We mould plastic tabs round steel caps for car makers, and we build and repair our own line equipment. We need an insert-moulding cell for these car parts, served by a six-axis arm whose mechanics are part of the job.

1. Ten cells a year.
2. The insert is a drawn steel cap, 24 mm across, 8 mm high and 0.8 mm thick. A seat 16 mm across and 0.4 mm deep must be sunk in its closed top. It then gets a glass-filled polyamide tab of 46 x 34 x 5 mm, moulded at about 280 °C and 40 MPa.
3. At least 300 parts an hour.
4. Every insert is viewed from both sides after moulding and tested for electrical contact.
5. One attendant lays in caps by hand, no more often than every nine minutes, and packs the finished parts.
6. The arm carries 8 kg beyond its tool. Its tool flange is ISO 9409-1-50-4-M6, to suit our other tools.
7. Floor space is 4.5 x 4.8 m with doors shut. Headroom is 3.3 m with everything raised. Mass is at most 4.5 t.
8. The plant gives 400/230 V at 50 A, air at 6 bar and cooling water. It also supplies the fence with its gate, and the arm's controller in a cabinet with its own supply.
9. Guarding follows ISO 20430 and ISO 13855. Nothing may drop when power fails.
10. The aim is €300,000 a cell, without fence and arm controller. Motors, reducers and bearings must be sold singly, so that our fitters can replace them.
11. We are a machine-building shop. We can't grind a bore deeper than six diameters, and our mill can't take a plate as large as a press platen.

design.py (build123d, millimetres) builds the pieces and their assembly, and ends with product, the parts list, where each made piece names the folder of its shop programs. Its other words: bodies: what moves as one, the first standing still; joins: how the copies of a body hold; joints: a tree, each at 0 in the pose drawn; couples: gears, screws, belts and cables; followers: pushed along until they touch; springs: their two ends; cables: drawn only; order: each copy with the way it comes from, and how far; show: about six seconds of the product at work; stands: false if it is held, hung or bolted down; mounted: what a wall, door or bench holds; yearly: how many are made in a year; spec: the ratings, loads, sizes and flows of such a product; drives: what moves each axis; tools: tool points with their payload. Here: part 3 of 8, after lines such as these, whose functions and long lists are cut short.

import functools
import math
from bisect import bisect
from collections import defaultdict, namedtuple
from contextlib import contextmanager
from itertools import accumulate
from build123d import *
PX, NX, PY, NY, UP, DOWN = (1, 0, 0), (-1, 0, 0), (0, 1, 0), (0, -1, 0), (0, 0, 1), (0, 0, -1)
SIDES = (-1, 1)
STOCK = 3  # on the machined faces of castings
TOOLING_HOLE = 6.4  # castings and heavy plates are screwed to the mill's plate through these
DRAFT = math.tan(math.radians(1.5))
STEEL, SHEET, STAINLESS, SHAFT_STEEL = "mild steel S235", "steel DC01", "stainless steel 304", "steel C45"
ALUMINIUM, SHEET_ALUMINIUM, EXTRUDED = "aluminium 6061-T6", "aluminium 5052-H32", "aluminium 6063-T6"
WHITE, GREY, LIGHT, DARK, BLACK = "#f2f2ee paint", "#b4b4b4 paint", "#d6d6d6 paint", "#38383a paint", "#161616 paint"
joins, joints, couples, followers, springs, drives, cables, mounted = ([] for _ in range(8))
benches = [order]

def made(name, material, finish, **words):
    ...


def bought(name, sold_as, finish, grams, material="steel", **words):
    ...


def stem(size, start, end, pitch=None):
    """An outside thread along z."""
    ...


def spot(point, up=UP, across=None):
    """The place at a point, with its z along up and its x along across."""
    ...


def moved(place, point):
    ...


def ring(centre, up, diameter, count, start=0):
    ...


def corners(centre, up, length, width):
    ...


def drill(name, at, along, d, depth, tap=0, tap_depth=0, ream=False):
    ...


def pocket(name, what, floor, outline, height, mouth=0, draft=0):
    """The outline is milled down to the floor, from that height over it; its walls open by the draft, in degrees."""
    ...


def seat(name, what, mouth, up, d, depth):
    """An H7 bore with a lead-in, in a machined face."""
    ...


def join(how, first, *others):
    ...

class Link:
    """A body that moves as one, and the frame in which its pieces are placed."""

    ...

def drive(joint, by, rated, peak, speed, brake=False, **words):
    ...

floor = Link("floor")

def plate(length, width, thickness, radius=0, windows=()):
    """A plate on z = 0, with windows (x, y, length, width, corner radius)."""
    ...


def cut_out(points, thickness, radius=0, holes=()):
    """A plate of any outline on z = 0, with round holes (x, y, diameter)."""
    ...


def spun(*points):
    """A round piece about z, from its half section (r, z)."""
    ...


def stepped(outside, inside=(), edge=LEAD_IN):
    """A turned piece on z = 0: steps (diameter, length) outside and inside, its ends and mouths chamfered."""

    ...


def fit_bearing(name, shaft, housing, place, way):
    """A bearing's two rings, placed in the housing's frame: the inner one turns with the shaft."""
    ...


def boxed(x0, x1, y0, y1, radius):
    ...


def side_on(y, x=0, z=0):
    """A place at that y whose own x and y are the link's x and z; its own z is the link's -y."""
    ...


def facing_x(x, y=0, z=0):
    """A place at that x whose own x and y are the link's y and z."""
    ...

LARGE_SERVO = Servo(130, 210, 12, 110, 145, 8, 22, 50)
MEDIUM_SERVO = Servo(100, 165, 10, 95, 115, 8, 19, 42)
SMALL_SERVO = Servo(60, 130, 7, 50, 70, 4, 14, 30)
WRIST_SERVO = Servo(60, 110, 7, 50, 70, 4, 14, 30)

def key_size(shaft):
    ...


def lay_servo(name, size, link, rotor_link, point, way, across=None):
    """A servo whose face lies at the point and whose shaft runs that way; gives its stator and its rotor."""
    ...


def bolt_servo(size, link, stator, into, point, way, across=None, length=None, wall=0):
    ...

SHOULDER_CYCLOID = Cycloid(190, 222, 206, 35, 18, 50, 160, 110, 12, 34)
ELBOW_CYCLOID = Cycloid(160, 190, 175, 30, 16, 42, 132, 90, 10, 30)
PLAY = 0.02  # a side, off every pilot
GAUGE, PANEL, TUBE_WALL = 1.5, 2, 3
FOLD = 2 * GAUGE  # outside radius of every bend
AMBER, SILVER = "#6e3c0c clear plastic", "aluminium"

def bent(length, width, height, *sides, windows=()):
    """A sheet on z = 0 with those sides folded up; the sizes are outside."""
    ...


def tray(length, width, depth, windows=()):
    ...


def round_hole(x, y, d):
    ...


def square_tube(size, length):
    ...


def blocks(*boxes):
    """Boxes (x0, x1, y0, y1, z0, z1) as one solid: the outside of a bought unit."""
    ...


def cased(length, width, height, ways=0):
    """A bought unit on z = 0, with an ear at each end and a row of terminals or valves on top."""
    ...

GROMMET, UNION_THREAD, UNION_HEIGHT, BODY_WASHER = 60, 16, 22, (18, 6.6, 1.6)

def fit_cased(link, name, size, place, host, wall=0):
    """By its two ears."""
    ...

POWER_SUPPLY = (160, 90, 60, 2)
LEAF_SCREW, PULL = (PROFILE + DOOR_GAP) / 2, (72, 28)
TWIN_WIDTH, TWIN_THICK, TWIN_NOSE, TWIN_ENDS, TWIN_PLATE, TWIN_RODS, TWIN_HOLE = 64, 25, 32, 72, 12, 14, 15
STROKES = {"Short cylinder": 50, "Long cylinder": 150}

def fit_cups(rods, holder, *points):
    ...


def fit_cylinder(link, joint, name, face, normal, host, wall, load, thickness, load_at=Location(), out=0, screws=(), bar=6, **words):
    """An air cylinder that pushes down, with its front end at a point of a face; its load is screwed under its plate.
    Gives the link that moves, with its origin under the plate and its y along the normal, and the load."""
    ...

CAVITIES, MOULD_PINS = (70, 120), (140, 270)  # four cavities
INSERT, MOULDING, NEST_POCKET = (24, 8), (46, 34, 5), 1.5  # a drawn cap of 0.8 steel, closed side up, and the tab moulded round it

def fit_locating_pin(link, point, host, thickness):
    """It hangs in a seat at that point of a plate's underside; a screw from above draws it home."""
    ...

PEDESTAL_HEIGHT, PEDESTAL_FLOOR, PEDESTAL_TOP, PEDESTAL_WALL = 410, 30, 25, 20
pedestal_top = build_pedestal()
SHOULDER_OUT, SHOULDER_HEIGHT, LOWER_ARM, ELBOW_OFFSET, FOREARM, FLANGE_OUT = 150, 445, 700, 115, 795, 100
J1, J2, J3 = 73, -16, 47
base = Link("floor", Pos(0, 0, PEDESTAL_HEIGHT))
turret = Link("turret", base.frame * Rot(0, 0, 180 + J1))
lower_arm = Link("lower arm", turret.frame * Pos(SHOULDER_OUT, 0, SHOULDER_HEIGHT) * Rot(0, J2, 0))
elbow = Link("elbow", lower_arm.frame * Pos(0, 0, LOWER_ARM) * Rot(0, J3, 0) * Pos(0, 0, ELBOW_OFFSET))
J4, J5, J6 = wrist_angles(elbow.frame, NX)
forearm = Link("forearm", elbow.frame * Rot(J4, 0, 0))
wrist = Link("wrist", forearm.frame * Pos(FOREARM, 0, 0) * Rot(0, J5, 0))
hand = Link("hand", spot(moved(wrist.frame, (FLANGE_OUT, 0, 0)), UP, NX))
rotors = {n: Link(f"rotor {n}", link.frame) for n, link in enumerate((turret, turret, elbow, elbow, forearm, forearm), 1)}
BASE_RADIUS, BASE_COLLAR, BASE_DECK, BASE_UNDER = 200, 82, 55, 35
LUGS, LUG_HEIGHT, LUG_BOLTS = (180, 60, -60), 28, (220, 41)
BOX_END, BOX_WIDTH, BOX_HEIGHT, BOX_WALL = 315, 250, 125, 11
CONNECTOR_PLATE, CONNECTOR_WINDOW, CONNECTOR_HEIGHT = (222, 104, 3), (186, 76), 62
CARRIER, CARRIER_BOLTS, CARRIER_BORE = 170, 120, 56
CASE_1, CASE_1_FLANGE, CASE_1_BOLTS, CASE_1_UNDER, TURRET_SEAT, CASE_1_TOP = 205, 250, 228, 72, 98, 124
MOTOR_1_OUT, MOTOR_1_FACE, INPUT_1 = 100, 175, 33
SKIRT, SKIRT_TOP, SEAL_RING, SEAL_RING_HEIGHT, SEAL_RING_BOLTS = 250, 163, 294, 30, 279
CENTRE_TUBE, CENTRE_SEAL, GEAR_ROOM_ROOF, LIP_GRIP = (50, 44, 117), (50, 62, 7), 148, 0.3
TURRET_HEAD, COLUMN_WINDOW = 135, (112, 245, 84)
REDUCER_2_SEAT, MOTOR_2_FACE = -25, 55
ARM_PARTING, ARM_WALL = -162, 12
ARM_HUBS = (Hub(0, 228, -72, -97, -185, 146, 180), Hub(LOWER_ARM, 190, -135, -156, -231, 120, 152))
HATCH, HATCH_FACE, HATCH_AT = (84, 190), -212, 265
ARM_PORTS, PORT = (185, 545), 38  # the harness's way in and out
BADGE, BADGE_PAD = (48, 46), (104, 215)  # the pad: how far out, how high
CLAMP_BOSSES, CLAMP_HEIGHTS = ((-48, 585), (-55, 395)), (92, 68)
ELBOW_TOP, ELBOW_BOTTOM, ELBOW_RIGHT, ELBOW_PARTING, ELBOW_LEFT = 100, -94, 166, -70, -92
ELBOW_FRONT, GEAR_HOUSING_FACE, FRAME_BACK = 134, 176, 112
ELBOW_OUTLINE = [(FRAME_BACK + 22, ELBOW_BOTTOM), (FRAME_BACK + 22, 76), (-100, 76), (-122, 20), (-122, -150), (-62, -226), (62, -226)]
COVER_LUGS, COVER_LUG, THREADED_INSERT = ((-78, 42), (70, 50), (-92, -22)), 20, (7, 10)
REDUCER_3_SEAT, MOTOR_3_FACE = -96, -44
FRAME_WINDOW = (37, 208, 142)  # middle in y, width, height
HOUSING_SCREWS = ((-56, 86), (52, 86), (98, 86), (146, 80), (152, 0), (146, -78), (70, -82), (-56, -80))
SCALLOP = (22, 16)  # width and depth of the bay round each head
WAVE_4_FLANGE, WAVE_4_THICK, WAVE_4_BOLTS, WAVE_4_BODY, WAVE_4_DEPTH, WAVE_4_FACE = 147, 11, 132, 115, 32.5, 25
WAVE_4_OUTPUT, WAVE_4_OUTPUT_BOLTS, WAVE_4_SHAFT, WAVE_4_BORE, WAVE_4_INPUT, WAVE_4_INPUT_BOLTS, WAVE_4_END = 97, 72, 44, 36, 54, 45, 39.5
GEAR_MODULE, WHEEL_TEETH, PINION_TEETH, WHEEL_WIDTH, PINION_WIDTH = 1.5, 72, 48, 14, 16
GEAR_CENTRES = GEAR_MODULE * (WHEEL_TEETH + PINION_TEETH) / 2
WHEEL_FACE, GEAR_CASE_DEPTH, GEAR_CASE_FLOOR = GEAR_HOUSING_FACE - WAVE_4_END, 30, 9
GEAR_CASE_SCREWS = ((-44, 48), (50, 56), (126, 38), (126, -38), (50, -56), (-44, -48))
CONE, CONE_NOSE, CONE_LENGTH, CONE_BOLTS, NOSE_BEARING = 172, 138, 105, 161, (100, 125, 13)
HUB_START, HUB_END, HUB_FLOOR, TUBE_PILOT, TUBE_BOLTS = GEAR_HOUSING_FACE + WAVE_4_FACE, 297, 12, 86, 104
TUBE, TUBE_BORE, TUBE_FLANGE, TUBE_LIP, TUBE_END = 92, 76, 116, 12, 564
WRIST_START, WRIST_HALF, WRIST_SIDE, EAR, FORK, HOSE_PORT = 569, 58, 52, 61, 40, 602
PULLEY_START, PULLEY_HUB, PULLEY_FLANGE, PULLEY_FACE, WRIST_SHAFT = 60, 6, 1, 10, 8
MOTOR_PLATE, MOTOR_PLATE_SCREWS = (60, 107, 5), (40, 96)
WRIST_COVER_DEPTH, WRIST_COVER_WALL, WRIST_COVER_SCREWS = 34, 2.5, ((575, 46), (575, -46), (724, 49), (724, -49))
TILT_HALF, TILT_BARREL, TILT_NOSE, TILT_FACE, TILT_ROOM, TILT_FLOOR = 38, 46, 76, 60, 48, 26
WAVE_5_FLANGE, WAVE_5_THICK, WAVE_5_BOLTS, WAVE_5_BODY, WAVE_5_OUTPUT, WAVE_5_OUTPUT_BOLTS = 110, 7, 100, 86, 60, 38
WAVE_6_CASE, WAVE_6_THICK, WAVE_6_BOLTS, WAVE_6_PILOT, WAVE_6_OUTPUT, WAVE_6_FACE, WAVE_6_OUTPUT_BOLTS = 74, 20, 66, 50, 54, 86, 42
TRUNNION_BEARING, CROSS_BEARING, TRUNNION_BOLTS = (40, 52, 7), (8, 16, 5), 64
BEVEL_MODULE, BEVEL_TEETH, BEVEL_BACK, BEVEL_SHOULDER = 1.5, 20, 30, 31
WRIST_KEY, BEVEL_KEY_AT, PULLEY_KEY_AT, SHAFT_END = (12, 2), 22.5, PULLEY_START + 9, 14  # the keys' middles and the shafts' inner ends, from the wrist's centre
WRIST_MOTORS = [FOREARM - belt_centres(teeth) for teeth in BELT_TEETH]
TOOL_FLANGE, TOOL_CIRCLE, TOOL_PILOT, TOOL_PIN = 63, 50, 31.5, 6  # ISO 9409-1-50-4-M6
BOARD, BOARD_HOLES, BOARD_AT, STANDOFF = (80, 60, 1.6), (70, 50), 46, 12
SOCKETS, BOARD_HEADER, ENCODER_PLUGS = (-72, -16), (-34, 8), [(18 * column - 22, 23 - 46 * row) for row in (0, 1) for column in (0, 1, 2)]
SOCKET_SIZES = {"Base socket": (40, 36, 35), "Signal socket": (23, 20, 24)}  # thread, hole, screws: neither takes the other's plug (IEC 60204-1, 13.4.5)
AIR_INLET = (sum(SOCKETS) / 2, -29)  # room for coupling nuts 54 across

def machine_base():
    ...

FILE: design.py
def machine_turret():
    axis = Vector(SHOULDER_OUT, 0, SHOULDER_HEIGHT)
    pocket("Turret", "Face for the first reducer", spot((0, 0, TURRET_SEAT), DOWN), Circle(SKIRT / 2 + 12), 7)
    seat("Turret", "Seat of the first reducer", (0, 0, TURRET_SEAT), DOWN, CASE_1, CASE_1_TOP - TURRET_SEAT)
    land = BASE_COLLAR + SEAL_RING_HEIGHT + 2
    pocket("Turret", "Land of the lip seal", spot((0, 0, land), DOWN), Circle(SKIRT / 2 + 30) - Circle(SKIRT / 2), land - TURRET_SEAT)
    seat("Turret", "Seat of the centre seal", (0, 0, GEAR_ROOM_ROOF), DOWN, *CENTRE_SEAL[1:])
    pocket("Turret", "Harness bore", spot((0, 0, SKIRT_TOP + 20), DOWN), Circle(CARRIER_BORE / 2 - 2), 36)
    pocket("Turret", "Pad of the first motor", Pos(-MOTOR_1_OUT - 6, 0, MOTOR_1_FACE), RectangleRounded(164, 170, 11), 6)
    seat("Turret", "Pilot of the first motor", (-MOTOR_1_OUT, 0, MOTOR_1_FACE), UP, LARGE_SERVO.pilot, 5)
    pocket("Turret", "Room of the input gear", Pos(-MOTOR_1_OUT, 0, CASE_1_TOP - 1), Circle(20), MOTOR_1_FACE - CASE_1_TOP - 4)
    pocket("Turret", "Face for the second reducer", spot(axis + (0, REDUCER_2_SEAT, 0), NY), Circle(SHOULDER_CYCLOID.flange / 2 + 7), 12)
    seat("Turret", "Seat of the second reducer", axis + (0, REDUCER_2_SEAT, 0), NY, SHOULDER_CYCLOID.body, SHOULDER_CYCLOID.depth + 2)
    pocket("Turret", "Pad of the second motor", spot(axis + (0, MOTOR_2_FACE, 0), PY), RectangleRounded(160, 160, 12), 6)
    seat("Turret", "Pilot of the second motor", axis + (0, MOTOR_2_FACE, 0), PY, LARGE_SERVO.pilot, 5)
    for x, z in ((62, 205), (200, 285), (40, 372), (250, 362)):
        drill("Turret", (x, 72, z), NY, TOOLING_HOLE, 66)
        drill("Turret", (x, -66, z), PY, TOOLING_HOLE, 74)
    for angle in (-90, -120, 90, 120):
        drill("Turret", (*polar(CASE_1_BOLTS / 2, angle), SKIRT_TOP), DOWN, TOOLING_HOLE, SKIRT_TOP - TURRET_SEAT + 8)


def machine_lower_arm():
    for hub, reducer, name in zip(ARM_HUBS, (SHOULDER_CYCLOID, ELBOW_CYCLOID), ("shoulder", "elbow")):
        pocket("Lower arm", f"Face of the {name}", spot((0, hub.face, hub.z), PY), Circle(hub.d / 2 + 2), 6)
        seat("Lower arm", f"Seat of the {name}'s reducer", (0, hub.face, hub.z), PY, reducer.output, 3)
        pocket("Lower arm", f"Rim of the {name}", spot((0, hub.outer, hub.z), NY), Circle(hub.cap / 2 + 6), 6)
        pocket("Lower arm", f"Floor of the {name}", spot((0, hub.floor, hub.z), NY), Circle(hub.opening / 2 - 4), 6)
    pocket("Lower arm", "Rim of the hatch", spot((0, HATCH_FACE, HATCH_AT), NY), RectangleRounded(HATCH[0] + 12, HATCH[1] + 12, 42), 6)
    for z, y in zip(ARM_PORTS, (-108, -158)):
        pocket("Lower arm", "Harness port", spot((-35, y, z), PY), Circle(PORT / 2), 30)
    for x, z in (*CLAMP_BOSSES, (70, 115), (-70, 115), (55, 585)):
        drill("Lower arm", (x, -256, z), PY, TOOLING_HOLE, 85)
        drill("Lower arm", (x, -78, z), NY, TOOLING_HOLE, 85)


def machine_elbow():
    axis = Vector(0, 0, -ELBOW_OFFSET)
    name = "Elbow housing"
    pocket(name, "Face for the reducer", spot(axis + (0, REDUCER_3_SEAT, 0), NY), Circle(ELBOW_CYCLOID.flange / 2 + 7), 5)
    seat(name, "Seat of the reducer", axis + (0, REDUCER_3_SEAT, 0), NY, ELBOW_CYCLOID.body, ELBOW_CYCLOID.depth + 2)
    drill(name, (-20, ELBOW_LEFT - 2, 25), PY, PORT, 25)  # way of the harness
    pocket(name, "Pad of the motor", spot(axis + (0, MOTOR_3_FACE, 0), PY), Circle(83), 5)
    seat(name, "Pilot of the motor", axis + (0, MOTOR_3_FACE, 0), PY, MEDIUM_SERVO.pilot, 5)
    for x, z in COVER_LUGS:
        pocket(name, "Pad for the cover", spot((x, ELBOW_PARTING + STOCK, z), PY), Circle(COVER_LUG / 2 + 2), 5)
    for x, z in ((-100, 5), (104, -62), (25, 45), (-108, -70), (-113, -135)):
        drill(name, (x, ELBOW_LEFT - 1, z), PY, TOOLING_HOLE, ELBOW_PARTING - ELBOW_LEFT + 2)
    pocket(name, "Front face", facing_x(ELBOW_FRONT, 37, 3), Rectangle(280, 220), 9)
    pocket(name, "Window", facing_x(FRAME_BACK - 1, FRAME_WINDOW[0]), RectangleRounded(*FRAME_WINDOW[1:], 10), ELBOW_FRONT - FRAME_BACK + 1)

    name, thick = "Gear housing", GEAR_HOUSING_FACE - ELBOW_FRONT
    outline = Face(boxed(ELBOW_LEFT - 2, ELBOW_RIGHT, ELBOW_BOTTOM - 2, ELBOW_TOP, 18)(0))
    pocket(name, "Relief for the pinion", spot((GEAR_CENTRES, 0, 5), DOWN), Circle(GEAR_MODULE * PINION_TEETH / 2 + 4), 5)
    pocket(name, "Outline", Pos(0, 0, -0.5), Pos(36, 2) * Rectangle(320, 260) - outline, thick + 0.5)
    for y, z in HOUSING_SCREWS:
        pocket(name, "Scallop", Pos(y, z, thick - SCALLOP[1]) * Rot(0, 0, math.copysign(90, z) * bool(z)) * Pos(SCALLOP[0], 0), SlotCenterToCenter(2 * SCALLOP[0], SCALLOP[0]), SCALLOP[1])
    seat(name, "Seat of the reducer", (0, 0, thick), UP, WAVE_4_BODY, thick + 0.5)

    name, depth = "Gear case", GEAR_CASE_DEPTH - GEAR_CASE_FLOOR
    room = Pos(-FRAME_WINDOW[0], 0) * Circle(GEAR_MODULE * WHEEL_TEETH / 2 + 4) + Pos(GEAR_CENTRES - FRAME_WINDOW[0], 0) * Circle(GEAR_MODULE * PINION_TEETH / 2 + 4)
    pocket(name, "Room of the gears", Pos(0, 0, GEAR_CASE_FLOOR), room, depth)
    for s in SIDES:
        pocket(name, "Corners", spot((0, 0, GEAR_CASE_DEPTH / 2 - s * 0.5), (0, 0, s)), Rectangle(250, 190) - RectangleRounded(198, 136, 12), GEAR_CASE_DEPTH / 2 + 0.5)
    seat(name, "Pilot of the motor", (GEAR_CENTRES - FRAME_WINDOW[0], 0, 0), DOWN, SMALL_SERVO.pilot, GEAR_CASE_FLOOR + 1)
    seat(name, "Bore of the sleeve", (-FRAME_WINDOW[0], 0, 0), DOWN, WAVE_4_BORE - 1.9, GEAR_CASE_FLOOR + 1)


def machine_wrist():
    long = TUBE_END - HUB_END
    pocket("Forearm tube", "Flat", spot((TUBE / 2 - 2.5, 0, 4 + long / 2), PX), RectangleRounded(50, long - 2 * TUBE_LIP - 16, 8), 3)
    name = "Wrist housing"
    for s in SIDES:
        pocket(name, "Side", spot((708, s * WRIST_SIDE, 0), (0, s, 0)), Rectangle(320, 140), STOCK)
    seat(name, "Seat of the reducer", (FOREARM, WRIST_SIDE, 0), PY, WAVE_5_BODY, WRIST_SIDE - FORK + 1)
    seat(name, "Seat of the trunnion", (FOREARM, -WRIST_SIDE, 0), NY, 52, WRIST_SIDE - FORK + 1)
    pocket(name, "Face for the tube", spot((TUBE_END, 0, 0), NX), Circle(TUBE_FLANGE / 2 + 12), 6)
    seat(name, "Pilot of the tube", (TUBE_END, 0, 0), NX, TUBE_PILOT, 4.5)
    pocket(name, "Harness bore", spot((TUBE_END + 17, 0, 0), NX), Circle(TUBE_BORE / 2), 12.5)

    drill(name, (HOSE_PORT, 0, WRIST_HALF + 2), DOWN, 12, 22)

    name = "Tilt housing"
    for s in SIDES:
        pocket(name, "Outline", spot((0, -s * 0.5, 0), (0, s, 0)), Rectangle(180, 150) - tilt_outline(), TILT_HALF + 0.5)
    seat(name, "Seat of the fifth output", (0, TILT_HALF, 0), PY, WAVE_5_OUTPUT, 2)
    seat(name, "Seat of the bearing", (0, -TILT_HALF, 0), NY, TRUNNION_BEARING[1], TRUNNION_BEARING[2])
    pocket(name, "Room of the gears", spot((0, TILT_FLOOR, 0), NY), Circle(TILT_ROOM / 2), TILT_FLOOR + TILT_HALF - TRUNNION_BEARING[2])
    pocket(name, "Nose", facing_x(TILT_FACE - 24), Rectangle(130, 130) - Circle(TILT_NOSE / 2 - 0.2), 24)
    seat(name, "Seat of the sixth reducer", (TILT_FACE, 0, 0), PX, WAVE_6_PILOT, 10)
    pocket(name, "Way of the mitre gear", facing_x(12), Circle(19), TILT_FACE - 22)


def tilt_outline():
    with BuildSketch() as outline:
        Circle(TILT_BARREL)
        Rectangle(TILT_FACE + 30, TILT_NOSE, align=(Align.MIN, Align.CENTER))
        fillet(outline.vertices().filter_by(lambda v: 0 < v.X < TILT_FACE), 12)
    return outline.sketch


def build_base():
    """Base, first reducer and turret go together aside, since their screws come from below."""
    with base.aside("first axis"):
        casting_ = base.put("Base")
        seal_ring = base.put("Seal ring", Pos(0, 0, BASE_COLLAR))
        base.dowel("Small dowel", ring((0, 0, BASE_COLLAR), UP, SEAL_RING_BOLTS, 2, 90), UP, casting_, seal_ring)
        join("press", seal_ring, base.put("Axis 1 lip seal", Pos(0, 0, BASE_COLLAR + SEAL_RING_HEIGHT - 10)))
        for point in ring((0, 0, 10), UP, SEAL_RING + 4, 12, 15):
            pocket("Seal ring", "Scallop", Pos(point), Circle(15), SEAL_RING_HEIGHT - 10)
        base.bolt(5, 20, ring((0, 0, BASE_COLLAR + 10), UP, SEAL_RING_BOLTS, 12, 15), DOWN, [(seal_ring, 10)], casting_)
        with base.aside("turret"):
            body = turret.put("Turret")
            join("press", body, turret.put("Centre seal", Pos(0, 0, GEAR_ROOM_ROOF), DOWN))
            carrier, case = base.lay("Axis 1 reducer carrier"), turret.lay("Axis 1 reducer case")
            base.bring([carrier, case], DOWN)
            turret.bolt(10, 45, ring((0, 0, CASE_1_UNDER), UP, CASE_1_BOLTS, 12, 15), UP, [(case, TURRET_SEAT - CASE_1_UNDER)], body)
            join("press", carrier, base.put("Centre tube", Pos(0, 0, BASE_DECK), DOWN))
        base.dowel("Dowel", [(CARRIER_BOLTS / 2, 0, BASE_DECK)], UP, casting_, carrier)
        base.bolt(12, 40, ring((0, 0, BASE_UNDER), UP, CARRIER_BOLTS, 8, 22.5), UP, [(casting_, BASE_DECK - BASE_UNDER)], carrier, sink=STOCK + 1)
    feet = [moved(Rot(0, 0, angle), (LUG_BOLTS[0], s * LUG_BOLTS[1], LUG_HEIGHT)) for angle in LUGS for s in SIDES]
    base.bolt(16, 50, feet, DOWN, [(casting_, LUG_HEIGHT)], pedestal_top, wall=PEDESTAL_TOP, sink=STOCK + 1)

    with base.aside("connector plate", PX):
        inside = Vector(BOX_END, 0, CONNECTOR_HEIGHT)
        lid, thick = base.put("Connector plate", facing_x(*inside), PX), CONNECTOR_PLATE[2]
        for y, (name, (_, _, screws)) in zip(SOCKETS, SOCKET_SIZES.items()):
            socket = base.put(name, facing_x(*(inside + (thick, y, 0))), PX)
            base.bolt(3, 6, corners(inside + (thick + 3, y, 0), PX, screws, screws)[::3], NX, [(socket, 3)], lid, wall=thick, button=True)
        base.screw_in("Hose union", [inside + (thick, *AIR_INLET)], PX, lid, UNION_THREAD, thick, True)
        posts = corners(inside + (0, BOARD_AT, 0), PX, *BOARD_HOLES)
        standoffs = base.put_all("Board standoff", [spot(post, NX) for post in posts], NX)
        for post, standoff in zip(posts, standoffs):
            base.bolt(3, 6, [post + (thick, 0, 0)], NX, [(lid, thick)], standoff, wall=STANDOFF - 1, button=True)
        base.put("Encoder board", spot(inside + (-STANDOFF, BOARD_AT, 0), NX), NX)
        for post, standoff in zip(posts, standoffs):
            base.bolt(3, 6, [post - (STANDOFF + BOARD[2], 0, 0)], PX, [], standoff, gap=BOARD[2], wall=STANDOFF - 1, button=True)
    base.bolt(5, 12, corners(inside + (thick, 0, 0), PX, 204, 86), NX, [(lid, thick)], casting_, wall=13)
    turret.joint("J1", "hinge", floor, (0, 0, CASE_1_UNDER), UP, (-180 - J1, 180 - J1))
    return body, carrier


def fit_main_motor(n, size, link, housing, face, way, across, output, ratio):
    """A main axis's motor, with the reducer's input gear on its shaft."""
    with link.aside(f"motor {n}", -Vector(way), 150):
        stator, rotor = lay_servo("Axis 3 motor" if n == 3 else "Main motor", size, link, rotors[n], face, way, across)
        gear = rotors[n].put(f"Axis {n} input gear", spot(Vector(face) + Vector(way) * (12 if n == 1 else 8), way, across), way)
        join("press", rotor, gear)  # keyed
    bolt_servo(size, link, stator, housing, face, way, across, wall=20 * (n == 3))  # liquid gasket under the flange; it and the grease plugs are left out
    rotors[n].joint(f"rotor {n}", "hinge", link, face, way)
    couples.append({"follows": f"rotor {n}", "drive": f"J{n}", "ratio": ratio, "between": [gear, output], "unit": True})
    return stator, rotor


def fit_cycloid(n, size, link, output_link, housing, point):
    """The case is screwed to the housing; the output looks toward -y."""
    place = spot(point, NY)
    case, output = link.lay(f"Axis {n} reducer case", place), Link(output_link.body, link.frame).lay(f"Axis {n} reducer output", place)
    link.bring([case, output], NY)
    link.bolt(8, 30, ring(Vector(point) - (0, size.thick, 0), NY, size.circle, 12, 15), PY, [(case, size.thick)], housing)
    return output

def build_main_axes(turret_body, carrier):
    motor = fit_main_motor(1, LARGE_SERVO, turret, turret_body, (-MOTOR_1_OUT, 0, MOTOR_1_FACE), DOWN, PY, carrier, 121)
    drive("J1", motor, 490, 1500, 175, True)

    output = fit_cycloid(2, SHOULDER_CYCLOID, turret, lower_arm, turret_body, (SHOULDER_OUT, REDUCER_2_SEAT, SHOULDER_HEIGHT))
    motor = fit_main_motor(2, LARGE_SERVO, turret, turret_body, (SHOULDER_OUT, MOTOR_2_FACE, SHOULDER_HEIGHT), NY, NX, output, -145.6)
    drive("J2", motor, 1020, 1960, 175, True)
    arm = lower_arm.put("Lower arm", way=NY)
    hub = ARM_HUBS[0]
    lower_arm.dowel("Dowel", ring((0, hub.face - 3, hub.z), NY, SHOULDER_CYCLOID.bolts, 1, 22.5), NY, output, arm)
    lower_arm.bolt(12, 40, ring((0, hub.floor, 0), NY, SHOULDER_CYCLOID.bolts, 8), PY, [(arm, hub.face - 3 - hub.floor)], output)
    lower_arm.joint("J2", "hinge", turret, (0, REDUCER_2_SEAT, 0), PY, (-100 - J2, 155 - J2))

    with elbow.aside("elbow", PY):
        housing = elbow.put("Elbow housing")
        output = fit_cycloid(3, ELBOW_CYCLOID, elbow, lower_arm, housing, (0, REDUCER_3_SEAT, -ELBOW_OFFSET))
        motor = fit_main_motor(3, MEDIUM_SERVO, elbow, housing, (0, MOTOR_3_FACE, -ELBOW_OFFSET), NY, NX, output, 121)
    drive("J3", motor, 390, 1000, 175, True)
    hub = ARM_HUBS[1]
    lower_arm.dowel("Dowel", ring((0, hub.face - 3, hub.z), NY, ELBOW_CYCLOID.bolts, 1, 22.5), PY, arm, output)
    lower_arm.bolt(10, 45, ring((0, hub.floor, hub.z), NY, ELBOW_CYCLOID.bolts, 8), PY, [(arm, hub.face - 3 - hub.floor)], output)
    elbow.joint("J3", "hinge", lower_arm, (0, REDUCER_3_SEAT, -ELBOW_OFFSET), PY, (-225 - J3, 75 - J3))

    for hub, name in zip(ARM_HUBS, ("Shoulder cap", "Elbow cap")):
        cap = lower_arm.put(name, side_on(hub.outer, 0, hub.z), NY)
        lower_arm.bolt(4, 10, ring((0, hub.outer - 3, hub.z), NY, hub.cap - 16, 4, 45), PY, [(cap, 3)], arm, button=True)
    hatch = lower_arm.put("Arm hatch", side_on(HATCH_FACE, 0, HATCH_AT), NY)
    lower_arm.bolt(4, 10, corners((0, HATCH_FACE - 3, HATCH_AT), NY, HATCH[0] - 16, 110), PY, [(hatch, 3)], arm, button=True)
    pad = lower_arm.within(spot((BADGE_PAD[0], ARM_PARTING, BADGE_PAD[1]), (1, DRAFT, 0), (-DRAFT, 1, 0)) * Pos(BADGE[0] / 2 + 2, 0))
    pad.bolt(3, 6, [(0, s * 16, 1.5) for s in SIDES], DOWN, [(pad.put("Rating plate"), 1.5)], arm, button=True)
    return housing


def build_fourth_axis(housing):
    gears, thick = Link("axis 4 input", elbow.frame), GEAR_HOUSING_FACE - ELBOW_FRONT
    case_back, wheel_back = ELBOW_FRONT - GEAR_CASE_DEPTH, WHEEL_FACE - WHEEL_WIDTH
    motor_face = (case_back, GEAR_CENTRES, 0)
    with elbow.aside("fourth axis", PX, 400):
        front = elbow.put("Gear housing", facing_x(ELBOW_FRONT))
        place = facing_x(GEAR_HOUSING_FACE)
        reducer, output, generator = elbow.lay("Axis 4 reducer housing", place), forearm.lay("Axis 4 reducer output", Rot(-J4, 0, 0) * place), gears.lay("Axis 4 wave generator", place)
        elbow.bring([reducer, output, generator], PX)
        elbow.bolt(5, 20, ring((GEAR_HOUSING_FACE + WAVE_4_THICK, 0, 0), PX, WAVE_4_BOLTS, 12, 15), NX, [(reducer, WAVE_4_THICK)], front)
        wheel = gears.put("Spur wheel", facing_x(wheel_back) * Rot(0, 0, 180 / WHEEL_TEETH), NX)
        gears.bolt(4, 16, ring((wheel_back + 2, 0, 0), PX, WAVE_4_INPUT_BOLTS, 6), PX, [(wheel, WHEEL_WIDTH - 2)], generator, wall=3, sink=2)
        cone = elbow.put("Cone", place, PX)
        elbow.bolt(5, 45, [(ELBOW_FRONT + 6, *polar(CONE_BOLTS / 2, s * a)) for a in (55, 100, 155) for s in SIDES], PX, [(front, thick - 6)], cone, sink=6)
        with elbow.aside("gear case", NX):
            case = elbow.put("Gear case", facing_x(case_back, FRAME_WINDOW[0]))
            stator, rotor = lay_servo("Wrist motor", SMALL_SERVO, elbow, rotors[4], motor_face, PX)
            bolt_servo(SMALL_SERVO, elbow, stator, case, motor_face, PX, wall=GEAR_CASE_FLOOR)
            pinion = rotors[4].put("Spur pinion", facing_x(wheel_back - 2, GEAR_CENTRES), PX)
            join("press", rotor, pinion)
        elbow.dowel("Dowel", [(ELBOW_FRONT, GEAR_CENTRES, s * 56) for s in SIDES], NX, front, case)
        elbow.bolt(5, 45, [(case_back, y, z) for y, z in GEAR_CASE_SCREWS], PX, [(case, GEAR_CASE_DEPTH)], front)
        guide = elbow.put("Cable sleeve", facing_x(case_back - 4), NX)
        elbow.bolt(3, 12, ring((case_back - 4, 0, 0), PX, 45, 3, 60), PX, [(guide, 4)], case, wall=GEAR_CASE_FLOOR)
        nose = fit_bearing("Nose bearing", forearm, elbow, facing_x(GEAR_HOUSING_FACE + CONE_LENGTH - NOSE_BEARING[2]), PX)
        hub = forearm.put("Forearm hub", facing_x(HUB_START), PX)
        join("press", hub, nose[0])
        join("press", cone, nose[1])
        forearm.bolt(5, 20, ring((HUB_START + HUB_FLOOR, 0, 0), PX, WAVE_4_OUTPUT_BOLTS, 12), NX, [(hub, HUB_FLOOR)], output)
    heads = ELBOW_FRONT + 26
    elbow.bolt(8, 50, [(heads, y, z) for y, z in HOUSING_SCREWS], NX, [(front, heads - ELBOW_FRONT)], housing, wall=ELBOW_FRONT - FRAME_BACK, sink=GEAR_HOUSING_FACE - heads)
    with elbow.aside("elbow cover", PY):
        cover, lugs = elbow.put("Elbow cover"), [(x, ELBOW_PARTING + STOCK, z) for x, z in COVER_LUGS]
        inserts = elbow.put_all("Threaded insert", [spot(lug, PY) for lug in lugs], NY, 30)
        join("press", cover, *inserts)
    for (x, y, z), insert in zip(lugs, inserts):
        elbow.bolt(5, 25, [(x, ELBOW_LEFT + 5, z)], PY, [(housing, y - ELBOW_LEFT - 5)], insert, wall=THREADED_INSERT[1], sink=6)

    forearm.joint("J4", "hinge", elbow, (HUB_START, 0, 0), PX, (-200 - J4, 200 - J4))
    gears.joint("axis 4 input", "hinge", elbow, (GEAR_HOUSING_FACE, 0, 0), PX)
    rotors[4].joint("rotor 4", "hinge", elbow, motor_face, PX)
    couples.append({"follows": "axis 4 input", "drive": "J4", "ratio": -50, "between": [generator, output], "unit": True})
    couples.append({"follows": "rotor 4", "drive": "axis 4 input", "ratio": -WHEEL_TEETH / PINION_TEETH, "between": [pinion, wheel]})
    drive("J4", (stator, rotor), 66, 190, 360, True)
    return hub


def fit_on_shaft(link, name, place, hub_at, bore=WRIST_SHAFT, wall=5):
    """A pulley or gear on its keyed shaft; the set screw in its hub keeps it from sliding."""
    local = link.within(place)
    copy = local.put(name, way=DOWN if name == "Mitre gear" else UP, travel=60)
    local.tap(copy, (-bore / 2 - wall, 0, hub_at), PX, 4, wall - 1.6, True)
    local.put("Set screw", spot((-bore / 2 - 4, 0, hub_at), NX), NX, 12)  # with thread locker
    return copy


def fit_wrist_motor(n, name, size, side, housing):
    """The motor stands on a slotted plate, by which its belt is tensioned."""
    way, x = Vector(0, side, 0), WRIST_MOTORS[6 - n]
    face = Vector(x, side * WRIST_SIDE, 0)
    with forearm.aside(f"motor {n}", way, 160):
        holder = forearm.put("Motor plate", spot(face, way))
        stator, rotor = lay_servo(name, size, forearm, rotors[n], face, way)
        bolt_servo(size, forearm, stator, holder, face, way, length=12, wall=MOTOR_PLATE[2])
        wheel = fit_on_shaft(rotors[n], "Motor pulley", spot((x, side * PULLEY_START, 0), way), PULLEY_HUB / 2, size.shaft)
    forearm.bolt(4, 12, corners(face + way * MOTOR_PLATE[2], way, *MOTOR_PLATE_SCREWS), -way, [], housing, gap=MOTOR_PLATE[2])
    belt = forearm.lay(f"Axis {n} belt", spot((x, side * (PULLEY_START + PULLEY_HUB + PULLEY_FLANGE + 0.5), 0), way))
    benches[-1].append({"put": [belt], "in_place": "wound"})
    rotors[n].joint(f"rotor {n}", "hinge", forearm, face, way)
    return (stator, rotor), wheel, belt


def build_wrist(hub):
    input_5, cross, input_6 = Link("axis 5 input", forearm.frame), Link("cross shaft", wrist.frame), Link("axis 6 input", wrist.frame)
    tube = forearm.put("Forearm tube", facing_x(HUB_END - 4), PX)
    forearm.dowel("Small dowel", ring((HUB_END, 0, 0), PX, TUBE_BOLTS, 1), PX, hub, tube)
    forearm.bolt(5, 20, ring((HUB_END + TUBE_LIP, 0, 0), PX, TUBE_BOLTS, 8, 22.5), NX, [(tube, TUBE_LIP)], hub, sideways=200)
    with forearm.aside("wrist", PX):
        housing = forearm.put("Wrist housing")
        tilt = wrist.lay("Tilt housing")
        forearm.bring([tilt], PX)
        axis = spot((FOREARM, 0, 0), PY)
        reducer, output, generator = forearm.lay("Axis 5 reducer housing", axis), wrist.lay("Axis 5 reducer output", spot((0, 0, 0), PY)), input_5.lay("Axis 5 wave generator", axis)
        forearm.bring([reducer, output, generator], PY)
        forearm.bolt(4, 16, ring((FOREARM, WRIST_SIDE + WAVE_5_THICK, 0), PY, WAVE_5_BOLTS, 8, 22.5), NY, [(reducer, WAVE_5_THICK)], housing, wall=WRIST_SIDE - FORK)
        wrist.bolt(5, 16, ring((0, TILT_FLOOR, 0), PY, WAVE_5_OUTPUT_BOLTS, 8, 22.5), PY, [(tilt, TILT_HALF - 2 - TILT_FLOOR)], output)
        pulley_5 = fit_on_shaft(input_5, "Wrist pulley", spot((FOREARM, PULLEY_START, 0), PY), PULLEY_HUB / 2)
        with forearm.aside("trunnion", NY):
            trunnion = forearm.put("Trunnion", spot((FOREARM, -WRIST_SIDE - 6, 0), PY))
            inner = fit_bearing("Cross bearing", cross, forearm, spot((FOREARM, -36, 0), PY), PY)
            keyed = cross.within(spot((0, 0, 0), NY) * Rot(0, 0, 180 / BEVEL_TEETH))
            shaft = keyed.put("Cross shaft", Pos(0, 0, SHAFT_END))
            outer = fit_bearing("Cross bearing", cross, forearm, spot((FOREARM, -WRIST_SIDE - 6, 0), PY), NY)
            join("press", shaft, inner[0], outer[0])
            join("press", trunnion, inner[1], outer[1])
            fit_bearing("Trunnion bearing", forearm, wrist, spot((0, -TILT_HALF, 0), PY), PY)
            for z in (BEVEL_KEY_AT, PULLEY_KEY_AT):
                bed = (WRIST_SHAFT / 2 + key_size(WRIST_SHAFT)[1] - WRIST_KEY[1], 0, z)
                pocket("Cross shaft", "Keyseat", spot(*keyed.own(shaft, bed, PX), UP), SlotOverall(*WRIST_KEY), WRIST_KEY[1])
                join("press", shaft, keyed.put("Parallel key", spot(bed, PX, UP), PX, 40))
            gear_1 = fit_on_shaft(keyed, "Mitre gear", Location(), BEVEL_BACK - 5, wall=4)
            pulley_6 = fit_on_shaft(keyed, "Wrist pulley", Pos(0, 0, PULLEY_START), PULLEY_HUB / 2)
        forearm.bolt(4, 16, ring((FOREARM, -WRIST_SIDE - 6, 0), PY, TRUNNION_BOLTS, 4, 45), PY, [(trunnion, 6)], housing, wall=WRIST_SIDE - FORK)
        with wrist.aside("sixth reducer", PX, 120):
            reducer_6, output_6, generator_6 = wrist.lay("Axis 6 reducer housing", facing_x(0)), hand.lay("Axis 6 reducer output", facing_x(-FLANGE_OUT)), input_6.lay("Axis 6 wave generator", facing_x(0))
            wrist.bring([reducer_6, output_6, generator_6], PX)
            gear_2 = fit_on_shaft(input_6, "Mitre gear", facing_x(0), BEVEL_BACK - 5, wall=4)
        wrist.bolt(3, 25, ring((TILT_FACE + WAVE_6_THICK, 0, 0), PX, WAVE_6_BOLTS, 8, 22.5), NX, [(reducer_6, WAVE_6_THICK)], tilt)
        flange = hand.put("Tool flange", facing_x(WAVE_6_FACE - 2 - FLANGE_OUT), PX)
        hand.bolt(4, 16, ring((-5, 0, 0), PX, WAVE_6_OUTPUT_BOLTS, 8, 22.5), NX, [(flange, FLANGE_OUT - WAVE_6_FACE - 5)], output_6, sink=5)
        motor_5, wheel_5, belt_5 = fit_wrist_motor(5, "Wrist motor", SMALL_SERVO, 1, housing)
        motor_6, wheel_6, belt_6 = fit_wrist_motor(6, "Axis 6 motor", WRIST_SERVO, -1, housing)
        for s in SIDES:
            cover = forearm.put("Wrist cover", spot((0, s * WRIST_SIDE, 0), (0, s, 0)), (0, s, 0))
            forearm.bolt(3, 12, [(x, s * (WRIST_SIDE + 6), z) for x, z in WRIST_COVER_SCREWS], (0, -s, 0), [(cover, 6)], housing)
    forearm.dowel("Small dowel", ring((TUBE_END, 0, 0), PX, TUBE_BOLTS, 1, 60), PX, tube, housing)
    forearm.bolt(5, 20, ring((TUBE_END - TUBE_LIP, 0, 0), PX, TUBE_BOLTS, 6, 30), PX, [(tube, TUBE_LIP)], housing, wall=14.5, sideways=200)

    wrist.joint("J5", "hinge", forearm, (0, FORK, 0), PY, (-130 - J5, 130 - J5))
    hand.joint("J6", "hinge", wrist, (WAVE_6_FACE - FLANGE_OUT, 0, 0), PX, (-360 - J6, 360 - J6))
    input_5.joint("axis 5 input", "hinge", forearm, (FOREARM, WRIST_SIDE, 0), PY)
    input_6.joint("axis 6 input", "hinge", wrist, (TILT_FACE, 0, 0), PX)
    cross.joint("cross shaft", "hinge", wrist, (0, -FORK, 0), NY)
    couples.append({"follows": "axis 5 input", "drive": "J5", "ratio": -80, "between": [generator, output], "unit": True})
    couples.append({"follows": "rotor 5", "drive": "axis 5 input", "between": [wheel_5, pulley_5], "belt": belt_5})
    couples.append({"follows": "axis 6 input", "drive": "J6", "ratio": -50, "between": [generator_6, output_6], "unit": True})
    couples.append({"follows": "cross shaft", "drive": "axis 6 input", "ratio": -1, "between": [gear_1, gear_2]})
    couples.append({"follows": "rotor 6", "drive": "cross shaft", "between": [wheel_6, pulley_6], "belt": belt_6})
    drive("J5", motor_5, 82, 160, 360, True)
    drive("J6", motor_6, 25, 56, 500, True, **{"with": "J5"})
    return flange


def mark_zeros():
    """Each axis has two drilled marks that line up at its zero: they give the motor's turn, and the encoder the rest."""
    marks = [
        (base, "Seal ring", (-SEAL_RING / 2, 0, BASE_COLLAR + SEAL_RING_HEIGHT - 5), PX), (turret, "Turret", (SKIRT / 2 + STOCK, 0, CASE_1_TOP - 5), NX),
        (turret, "Turret", (SHOULDER_OUT + TURRET_HEAD, -5, SHOULDER_HEIGHT), NX), (lower_arm, "Lower arm", (ARM_HUBS[0].d / 2 - 2, ARM_HUBS[0].face - 4, 0), NX),
        (lower_arm, "Lower arm", (1 - ARM_HUBS[1].d / 2 - 0.5, ARM_HUBS[1].face - 4, LOWER_ARM), PX), (elbow, "Elbow housing", (ELBOW_OUTLINE[4][0], ELBOW_PARTING - 4, -ELBOW_OFFSET), PX),
        (elbow, "Cone", (GEAR_HOUSING_FACE + CONE_LENGTH - 7, 0, CONE_NOSE / 2), DOWN), (forearm, "Forearm hub", (HUB_END - 7, 0, TUBE_FLANGE / 2 + 4), DOWN),
        (forearm, "Wrist housing", (FOREARM + EAR, (FORK + WRIST_SIDE) / 2, 0), NX), (wrist, "Tilt housing", (TILT_FACE - 5, TILT_NOSE / 2, 0), NY), (hand, "Tool flange", (-7, TOOL_FLANGE / 2, 0), NY),
    ]
    for link, name, point, way in marks:
        link.drill(name + "-1", point, way, 3, 1.5)


machine_base()
machine_turret()
machine_lower_arm()
machine_elbow()
machine_wrist()
tool_flange = build_wrist(build_fourth_axis(build_main_axes(*build_base())))
mark_zeros()


# ================================================================ Tool: it sets four inserts into the mould and takes the mouldings out

TOOL_PLATE, TOOL_BACK, TOOL_SPACER, TOOL_BOX, TOOL_WIDTH, TOOL_TOP, TOOL_BOTTOM = 10, 12, (100, 105), 133, 260, 75, -125
TOOL_REAR, TOOL_CENTRE, TOOL_ARMS, TOOL_LIFT = TOOL_BACK + TOOL_SPACER[1], 215, 185, -40
INSERT_BLOCK, BLOCK_SPIGOT, PUSH_PIN, PUSHER_AT = (48, 24), (16, 4), 8, -49
CUPS_AHEAD = 33
TOOL_VALVES, TOOL_EJECTOR = (150, 56, 50, 6), (70, 24, 44, 1)


@made("Tool back plate", ALUMINIUM, SILVER)
def make_tool_back_plate():
    out, inner, top = TOOL_ARMS + TWIN_WIDTH / 2, TOOL_ARMS - TWIN_WIDTH / 2, TOOL_LIFT + STROKES["Long cylinder"] + TWIN_ENDS
    half = [(out, -50), (out, top), (inner, top), (inner, 50)]
    lightening = [(s * y, z, d) for s in SIDES for y, z, d in ((100, 0, 60), (TOOL_ARMS, 30, 36), (TOOL_ARMS, 110, 36))]
    return cut_out([*half, *[(-y, z) for y, z in half[::-1]]], TOOL_BACK, 6, [(0, 0, TOOL_PILOT + 0.3), *lightening])


@made("Tool spacer", ALUMINIUM, SILVER)
def make_tool_spacer():
    return stepped([(TOOL_PILOT - 2 * PLAY, TOOL_BACK + 5), TOOL_SPACER], [(25, TOOL_BACK + 15), (76, TOOL_SPACER[1] - 10)])


@made("Tool rear plate", ALUMINIUM, SILVER)
def make_tool_rear_plate():
    return plate(TOOL_WIDTH, 215, TOOL_PLATE, 4, [(s * 85, 0, 50, 150, 10) for s in SIDES])


@made("Tool side plate", ALUMINIUM, GREY)
def make_tool_side_plate():
    return plate(TOOL_BOX, TOOL_TOP - TOOL_BOTTOM, TOOL_PLATE, windows=[(0, 25, 90, 105, 8), (0, -60, 90, 36, 8)])


@made("Tool front plate", ALUMINIUM, BLACK)
def make_tool_front_plate():
    return plate(TOOL_WIDTH, 2 * TOOL_TOP, 5, 4)


@made("Tool top plate", ALUMINIUM, WHITE)
def make_tool_top_plate():
    return plate(TOOL_BOX, TOOL_WIDTH, 6, 4)


@made("Insert plate", ALUMINIUM, SILVER)
def make_insert_plate():
    return plate(185, 300, TOOL_PLATE, 8, [(-4, 0, 164, 72, 6)])


@made("Insert block", ALUMINIUM, SILVER)
def make_insert_block():
    return stepped([INSERT_BLOCK, (BLOCK_SPIGOT[0] - PLAY, BLOCK_SPIGOT[1])], [(INSERT[0] + 0.2, 14), (PUSH_PIN + 0.5, INSERT_BLOCK[1] + BLOCK_SPIGOT[1] - 14)], 0.8)


@made("Pusher plate", ALUMINIUM, SILVER)
def make_pusher_plate():
    return plate(140, 130, 8, 8)


@made("Push pin", SHAFT_STEEL, "bright steel")
def make_push_pin():
    return stepped([(PUSH_PIN, 36), (11, 6)], edge=0.3)


@made("Cup plate", ALUMINIUM, DARK)
def make_cup_plate():
    return plate(CAVITIES[1] + 20, CAVITIES[0] + 24, 8, 8, [(0, 20, 90, 36, 8)])


@bought("Ball plunger", "ball plunger M4 x 11, 8 N", "bright steel", 1, threads=stem(4, 0, -11))
def make_ball_plunger():
    return spun((0, -12), (1, -11.6), (1.2, -11), (2, -11), (2, 0), (0, 0))


@bought("Valve terminal", "valve terminal, six 5/2 valves, 24 V 1 W each, M12 fieldbus plug", LIGHT, 620, "aluminium")
def make_valve_terminal():
    return cased(*TOOL_VALVES)


@bought("Vacuum generator", "vacuum ejector with non-return valve, blow-off valve and pressure switch, 24 V", "black plastic", 110, "PA6")
def make_vacuum_generator():
    return cased(*TOOL_EJECTOR)


def build_tool():
    inside, front, side_y = TOOL_REAR + TOOL_PLATE, TOOL_REAR + TOOL_PLATE + TOOL_BOX, TOOL_WIDTH / 2 - TOOL_PLATE / 2
    dowel = hand.put("Dowel", facing_x(-8, 0, TOOL_CIRCLE / 2), PX, 30)
    back = hand.put("Tool back plate", facing_x(0), PX)
    hand.drill(tool_flange, (0, 0, TOOL_CIRCLE / 2), NX, TOOL_PIN, 9, ream=True)
    hand.drill(back, (0, 0, TOOL_CIRCLE / 2), PX, TOOL_PIN, TOOL_BACK + 2, ream=True)
    join("press", tool_flange, dowel)
    spacer = hand.put("Tool spacer", facing_x(-5), PX)
    hand.bolt(6, 30, ring((TOOL_BACK + 10, 0, 0), PX, TOOL_CIRCLE, 4, 45), NX, [(spacer, 10), (back, TOOL_BACK)], tool_flange, wall=FLANGE_OUT - WAVE_6_FACE)
    for s, name in zip(SIDES, ("right cups", "left cups")):
        rods, holder = fit_cylinder(hand, name, "Long cylinder", (TOOL_BACK, s * TOOL_ARMS, TOOL_LIFT), PX, back, TOOL_BACK, "Cup plate", 8, Pos(0, CUPS_AHEAD), out=40)
        fit_cups(rods, holder, *[(x, y) for x, y, _ in corners((0, CUPS_AHEAD, 0), UP, *CAVITIES[::-1])])

    rear = hand.put("Tool rear plate", facing_x(TOOL_REAR, 0, 32.5), PX)
    hand.screw(6, [(inside, *polar(44, a)) for a in (25, 155, 205, 335)], NX, [(rear, TOOL_PLATE)], spacer)
    rods, pusher = fit_cylinder(hand, "insert pusher", "Short cylinder", (inside, 0, PUSHER_AT), PX, rear, TOOL_PLATE, "Pusher plate", 8, Pos(0, 53.5))
    pattern = corners((TOOL_CENTRE, 0, 0), UP, *CAVITIES)
    moving, under = Link(rods.body, hand.frame), PUSHER_AT - TWIN_PLATE - 9
    for point in pattern:
        pin = moving.put("Push pin", Pos(point + (0, 0, under - 42)), DOWN, 40)
        moving.bolt(4, 12, [point + (0, 0, under + 8)], DOWN, [(pusher, 8)], pin)
    sides = []
    for s in SIDES:
        sides.append(hand.put("Tool side plate", side_on(s * side_y + TOOL_PLATE / 2, inside + TOOL_BOX / 2, (TOOL_TOP + TOOL_BOTTOM) / 2), PX))
        hand.screw(5, [(TOOL_REAR, s * side_y, z * 60) for z in SIDES], PX, [(rear, TOOL_PLATE)], sides[-1])
    lid = hand.put("Tool front plate", facing_x(front), PX)
    top = hand.put("Tool top plate", Pos(inside + TOOL_BOX / 2, 0, TOOL_TOP))
    with hand.aside("insert plate", DOWN):
        bottom = TOOL_BOTTOM - TOOL_PLATE
        holder = hand.put("Insert plate", Pos(inside + 92.5, 0, bottom))
        for point in pattern:
            block = hand.put("Insert block", Pos(point + (0, 0, bottom - INSERT_BLOCK[1])), DOWN)
            hand.drill(holder, point + (0, 0, TOOL_BOTTOM), DOWN, BLOCK_SPIGOT[0], TOOL_PLATE + 2, ream=True)
            hand.screw(4, [point + (s * 12, 0, TOOL_BOTTOM) for s in SIDES], DOWN, [(holder, TOOL_PLATE)], block)
            way = Vector(0, math.copysign(1, point.Y), 0)
            hand.screw_in("Ball plunger", [point + way * (INSERT_BLOCK[0] / 2 - 0.4) + (0, 0, bottom - INSERT_BLOCK[1] + 3.5)], way, block, 4, 12, True)
        for s in SIDES:
            fit_locating_pin(hand, (TOOL_CENTRE + MOULD_PINS[0] / 2, s * MOULD_PINS[1] / 2, bottom), holder, TOOL_PLATE)
    for s, side in zip(SIDES, sides):
        along = [inside + TOOL_BOX / 2 + k * 45 for k in SIDES]
        hand.screw(5, [(front + 5, s * side_y, z * 60) for z in SIDES], NX, [(lid, 5)], side)
        hand.screw(5, [(x, s * side_y, TOOL_TOP + 6) for x in along], DOWN, [(top, 6)], side)
        hand.screw(5, [(x, s * side_y, bottom) for x in along], UP, [(holder, TOOL_PLATE)], side)
    fit_cased(hand, "Valve terminal", TOOL_VALVES, Pos(inside + 36, 0, TOOL_TOP + 6) * Rot(0, 0, 90), top, 6)
    for s in SIDES:
        fit_cased(hand, "Vacuum generator", TOOL_EJECTOR, Pos(inside + 100, s * 58, TOOL_TOP + 6) * Rot(0, 0, 90), top, 6)
    return holder


insert_plate = build_tool()


# ================================================================ Press: 350 kN, vertical, with a two-station table

press = Link("floor", Pos(-1250, 80, 0))  # on the table's axis

# ---------------------------------------------------------------- Base, housing and power pack

BEAM, PAD, PRESS_HALF, HOUSING_BACK, HOUSING_SIDE, DECK_BACK, BASE_FRONT, DECK_FRONT = 60, 20, 568, -1538, 388, -585, 468, 540
SILL, DECK, DECK_THICK, ROOF_SEAM, PRESS_DOOR, FLOOR_PLATE = PAD + BEAM, 920, 40, -900, 466, 6
BASE_TOP, HOUSING_LENGTH, HOUSING_WIDTH = DECK - DECK_THICK, DECK_BACK - HOUSING_BACK, HOUSING_SIDE + PRESS_HALF
DOOR_HEIGHT, HALF_WALL, CORNER_PANEL = BASE_TOP - SILL, (DECK - PANEL - SILL) / 2, BASE_FRONT - DECK_BACK - 2 * PRESS_DOOR
PULL_AT, PRESS_HATCH, PRESS_HATCH_AT, ROOF_SCREWS = 217, (174, 400), -53, 105
CABINET, TANK, TANK_AT, PUMP_AT = (HOUSING_LENGTH - 30, 684, 175), (680, 420, 320), (-1060, 105), (-1210, -320)
PRESS_MODULES = {"Press controller": (220, 120, 70, 8), "Table servo drive": (160, 70, 140, 3), "Contactor": (90, 70, 85, 3), "Heater relays": (140, 70, 45, 6), "Power supply": POWER_SUPPLY, "Main switch": (90, 70, 85, 4), "Temperature limiter": (110, 70, 75, 6)}
VALVE_STACK, EARTH_BAR, DOOR_SENSOR, SWITCH_AT, SWITCH_KNOB = (300, 110, 150, 6), (50, 14, 16, 0), (30, 18, 18, 0), (270, -120), (50, 200)
TANK_PORT, SUCTION_AT, FILTER_AT, COOLER, COOLER_AT = 70, (250, -120), (-250, 120), (200, 76, 90, 2), (0, 150)
CLEANING_HOLE, CLEANING_AT, COVER_LAP = (220, 100), (-130, -135), 20
SAFETY_CONTROLLER, STOP_BUTTON_EARS = (90, 70, 70, 4), 41
CABINET_UNDER, CABINET_LIP, LID_GAP, LID_GASKET, LID_SCREWS = SILL + FLOOR_PLATE, 22, 3.5, 5, (-420, -140, 140, 420)  # the gasket is squeezed by 30%
ENTRY, ENTRY_AT = (170, 36), 306
THICK_WAYS, THIN_WAYS = [(-72, 0), *[(x, y) for x in range(-54, 15, 17) for y in (-8, 8)]], [(x, y) for x in range(30, 75, 11) for y in (-11, 0, 11)]
TERMINAL_BOX, GUARD_BOX_AT, SCANNER, SCANNER_HEIGHT = (120, 80, 60, 0), (250, 300), (80, 80), 275


@made("Foot pad", STEEL, LIGHT)
def make_foot_pad():
    return plate(100, BEAM, PAD, 5)


@made("Sill", STEEL, LIGHT)
def make_sill():
    return square_tube(BEAM, BASE_FRONT - HOUSING_BACK)


@made("Cross beam", STEEL, LIGHT)
def make_cross_beam():
    return square_tube(BEAM, 2 * (PRESS_HALF - BEAM))


@made("Inner sill", STEEL, LIGHT)
def make_inner_sill():
    return square_tube(BEAM, HOUSING_LENGTH - BEAM)


@made("Base post", STEEL, LIGHT)
def make_base_post():
    return square_tube(BEAM, DOOR_HEIGHT - BEAM)


@made("Deck beam", STEEL, LIGHT)
def make_deck_beam():
    return square_tube(BEAM, BASE_FRONT - DECK_BACK)


@made("Housing post", STEEL, LIGHT)
def make_housing_post():
    return square_tube(BEAM, 2 * HALF_WALL - BEAM)


@made("Roof beam", STEEL, LIGHT)
def make_roof_beam():
    return square_tube(BEAM, HOUSING_LENGTH)


@made("Roof cross beam", STEEL, LIGHT)
def make_roof_cross_beam():
    return square_tube(BEAM, HOUSING_WIDTH - 2 * BEAM)


@made("Housing floor", STEEL, GREY)
def make_housing_floor():
    return plate(HOUSING_LENGTH - 2 * BEAM - 4, HOUSING_WIDTH - 4, FLOOR_PLATE)


@made("Housing panel", SHEET, GREY)
def make_housing_panel():
    return plate(HOUSING_LENGTH, HALF_WALL - 2, PANEL)


@made("Housing strip", SHEET, GREY)
def make_housing_strip():
    return plate(HOUSING_LENGTH, 2 * HALF_WALL - FLOOR_PLATE - CABINET[1] - 2, PANEL)


@made("Rear roof", SHEET, WHITE)
def make_rear_roof():
    return plate(ROOF_SEAM - HOUSING_BACK - 1, HOUSING_WIDTH + 2 * PANEL, PANEL)


@made("Front roof", SHEET, WHITE)
def make_front_roof():
    return plate(DECK_BACK - ROOF_SEAM - 2, HOUSING_WIDTH + 2 * PANEL, PANEL)


@made("Base door", SHEET, GREY)
def make_base_door():
    return plate(PRESS_DOOR - 3, DOOR_HEIGHT - 2, PANEL, windows=[(0, PULL_AT, *PULL, 10)])


@made("Hatch door", SHEET, GREY)
def make_hatch_door():
    return plate(PRESS_DOOR - 3, DOOR_HEIGHT - 2, PANEL, windows=[(0, PULL_AT, *PULL, 10), (0, PRESS_HATCH_AT, PRESS_HATCH[0] - 40, PRESS_HATCH[1] - 40, 5)])


@made("Press hatch", SHEET, GREY)
def make_press_hatch():
    return plate(*PRESS_HATCH, PANEL, 3)


@made("Corner panel", SHEET, GREY)
def make_corner_panel():
    return plate(CORNER_PANEL - 3, DOOR_HEIGHT - 2, PANEL)


@made("Step panel", SHEET, GREY)
def make_step_panel():
    """It closes the base's back where the housing is narrower."""
    return plate(PRESS_HALF - HOUSING_SIDE - PANEL - 1, DOOR_HEIGHT - 2, PANEL)


@made("Front panel", SHEET, GREY)
def make_front_panel():
    return plate(2 * PRESS_HALF, DOOR_HEIGHT - 2, PANEL)


@made("Press cabinet", SHEET, GREY)
def make_press_cabinet():
    return bent(*CABINET, PX, NX, windows=[(0, ENTRY_AT, *ENTRY, 5)])


@made("Cabinet end", SHEET, WHITE)
def make_cabinet_end():
    """It is seam-welded all round; its lip carries the lid's gasket."""
    return bent(CABINET[0] - 2 * FOLD, CABINET[2] - GAUGE, CABINET_LIP, PY)


@made("Cabinet lid", SHEET, GREY)
def make_cabinet_lid():
    return tray(CABINET[0] + 2 * FOLD, CABINET[1] + 2 * FOLD, 20, [round_hole(-SWITCH_AT[0], SWITCH_AT[1], SWITCH_KNOB[0] + 4)])


@made("Lid gasket", "foam", "black rubber")
def make_lid_gasket():
    """Closed-cell NBR sponge."""
    return plate(*CABINET[:2], LID_GASKET, windows=[(0, 0, CABINET[0] - 2 * CABINET_LIP, CABINET[1] - 2 * CABINET_LIP, 5)])


@bought("Cable entry", "snap-in multi-cable grommet 170 x 36, oil-proof, IP65: each cable is sealed and gripped in a hole of its own", "black rubber", 60, "rubber NBR")
def make_cable_entry():
    return plate(*ENTRY, GAUGE, 5) + Pos(0, 0, GAUGE) * plate(ENTRY[0] + 10, ENTRY[1] + 10, 5, 10)


@bought("Laser scanner", "safety laser scanner, 275 degrees, 3 m field, 70 ms, two channels, 24 V 4 W, on a corner bracket", "#e8c818 paint", 900, "aluminium")
def make_laser_scanner():
    """Its bracket lies on z = 0, with the corner at x = 0 and y upright."""
    d, high = SCANNER
    with BuildPart() as scanner:
        add(blocks((-50, d, -high / 2, high / 2, 0, 4), (0, d, -high / 2, 0, 0, d + 8)))
        add(spot((d / 2, 0, d / 2 + 8), PY) * spun((0, 0), (d / 2 - 12, 0), (d / 2 - 2, high / 2 - 6), (d / 2 - 2, high / 2), (0, high / 2)))
    return scanner.part


@made("Mounting plate", STEEL, "zinc steel")
def make_mounting_plate():
    return plate(760, 560, 3, 5)


@made("Tank shell", SHEET, GREY)
def make_tank_shell():
    return bent(*TANK, PY, NY)


@made("Tank end", SHEET, GREY)
def make_tank_end():
    return plate(TANK[1], TANK[2], PANEL)


@made("Tank lid", STEEL, GREY)
def make_tank_lid():
    return plate(TANK[0] + 10, TANK[1] + 10, FLOOR_PLATE, 5, [round_hole(*SUCTION_AT, TANK_PORT), round_hole(*FILTER_AT, TANK_PORT), (*CLEANING_AT, *CLEANING_HOLE, 20)])


@made("Cleaning cover", STEEL, GREY)
def make_cleaning_cover():
    return plate(*(size + 2 * COVER_LAP for size in CLEANING_HOLE), FLOOR_PLATE, 10)


@bought("Tank filter", "tank-top filter for suction or return, 60 l/min, with bypass, filling cap, breather and gasket", DARK, 1100, "aluminium")
def make_tank_filter():
    """It hangs in a port of the tank's lid by its flange: one with a 125 micron strainer ahead of the pump, one with a 10 micron element in the return."""
    r = TANK_PORT / 2 - 1
    return spun((0, -280), (r, -280), (r, 0), (r + 20, 0), (r + 20, 10), (r + 2, 10), (r + 2, 70), (0, 70))


@bought("Oil cooler", "brazed plate oil cooler, 4 kW with 10 l/min of water", "stainless steel", 3200)
def make_oil_cooler():
    return cased(*COOLER)


@bought("Valve stack", "hydraulic manifold with six NG6 solenoid valves, a monitored dump valve and a proportional relief valve, 24 V 30 W each, and a pressure transducer", DARK, 21000)
def make_valve_stack():
    return cased(*VALVE_STACK)


@bought("Safety controller", "two-channel safety controller with safe bus, 24 V", "#e8c818 paint", 450, "ABS")
def make_safety_controller():
    return cased(*SAFETY_CONTROLLER)


@bought("Press controller", "press controller with 8 thermocouple, 4 analogue and 16 switch inputs and relay outputs, 24 V 1 A", LIGHT, 1100, "ABS")
def make_press_controller():
    return cased(*PRESS_MODULES["Press controller"])


@bought("Table servo drive", "servo drive 400 V 1 kW, 9 A peak, with safe torque off", DARK, 1600, "ABS")
def make_table_servo_drive():
    return cased(*PRESS_MODULES["Table servo drive"])


@bought("Contactor", "three-pole contactor 400 V 7.5 kW with overload relay and mirror contact, 24 V coil", DARK, 650, "ABS")
def make_contactor():
    """Two in series feed the pump, the third the heaters."""
    return cased(*PRESS_MODULES["Contactor"])


@bought("Main switch", "lockable four-pole main switch 400/230 V 50 A with a long shaft, a knob that seals on the lid, and fuses for each branch", LIGHT, 900, "ABS")
def make_main_switch():
    collar = CABINET[2] + LID_GAP - GAUGE - 3
    return cased(*PRESS_MODULES["Main switch"]) + Pos(0, 0, 70) * stepped([(12, collar - 76), (SWITCH_KNOB[0] + 18, 6), (SWITCH_KNOB[0], SWITCH_KNOB[1] - collar)])


@bought("Earth bar", "earth bar for five wires", "brass", 130, "brass")
def make_earth_bar():
    return cased(*EARTH_BAR)


@bought("Door sensor", "inductive safety switch, two channels, 24 V, 15 mm range on all metals", "#e8c818 paint", 45, "ABS")
def make_door_sensor():
    return cased(*DOOR_SENSOR)

@bought("Heater relays", "six solid state relays 230 V 10 A on a heat sink", DARK, 550, "ABS")
def make_heater_relays():
    return cased(*PRESS_MODULES["Heater relays"])


@bought("Temperature limiter", "six-channel safety temperature limiter (thermal cut-out), EN 14597, trips at 320 C, reset by hand, 24 V", LIGHT, 400, "ABS")
def make_temperature_limiter():
    return cased(*PRESS_MODULES["Temperature limiter"])


@bought("Pump set", "variable vane pump, 36 l/min or 140 bar, on a 7.5 kW 400 V motor with foot rails", "#3a5a8c paint", 78000)
def make_pump_set():
    with BuildPart() as pump:
        add(facing_x(-220, 0, 140) * spun((0, 0), (105, 0), (125, 25), (125, 400), (135, 400), (135, 420), (80, 500), (62, 500), (62, 620), (0, 620)))
        add(blocks((-110, 110, -160, 160, 0, 18), (-90, 90, -70, 70, 18, 60), (-20, 110, -65, 65, 240, 315)))
    return pump.part


def screw_panel(name, place, posts=(), heights=(), way=UP):
    """A flat panel, screwed to the tubes behind it: posts are (copy, x on the panel), heights its y."""
    local = press.within(place)
    panel = local.put(name, way=way, travel=200)
    for post, x in posts:
        local.screw(4, [(x, y, PANEL) for y in heights], DOWN, [(panel, PANEL)], post, wall=TUBE_WALL, button=True)
    return local, panel
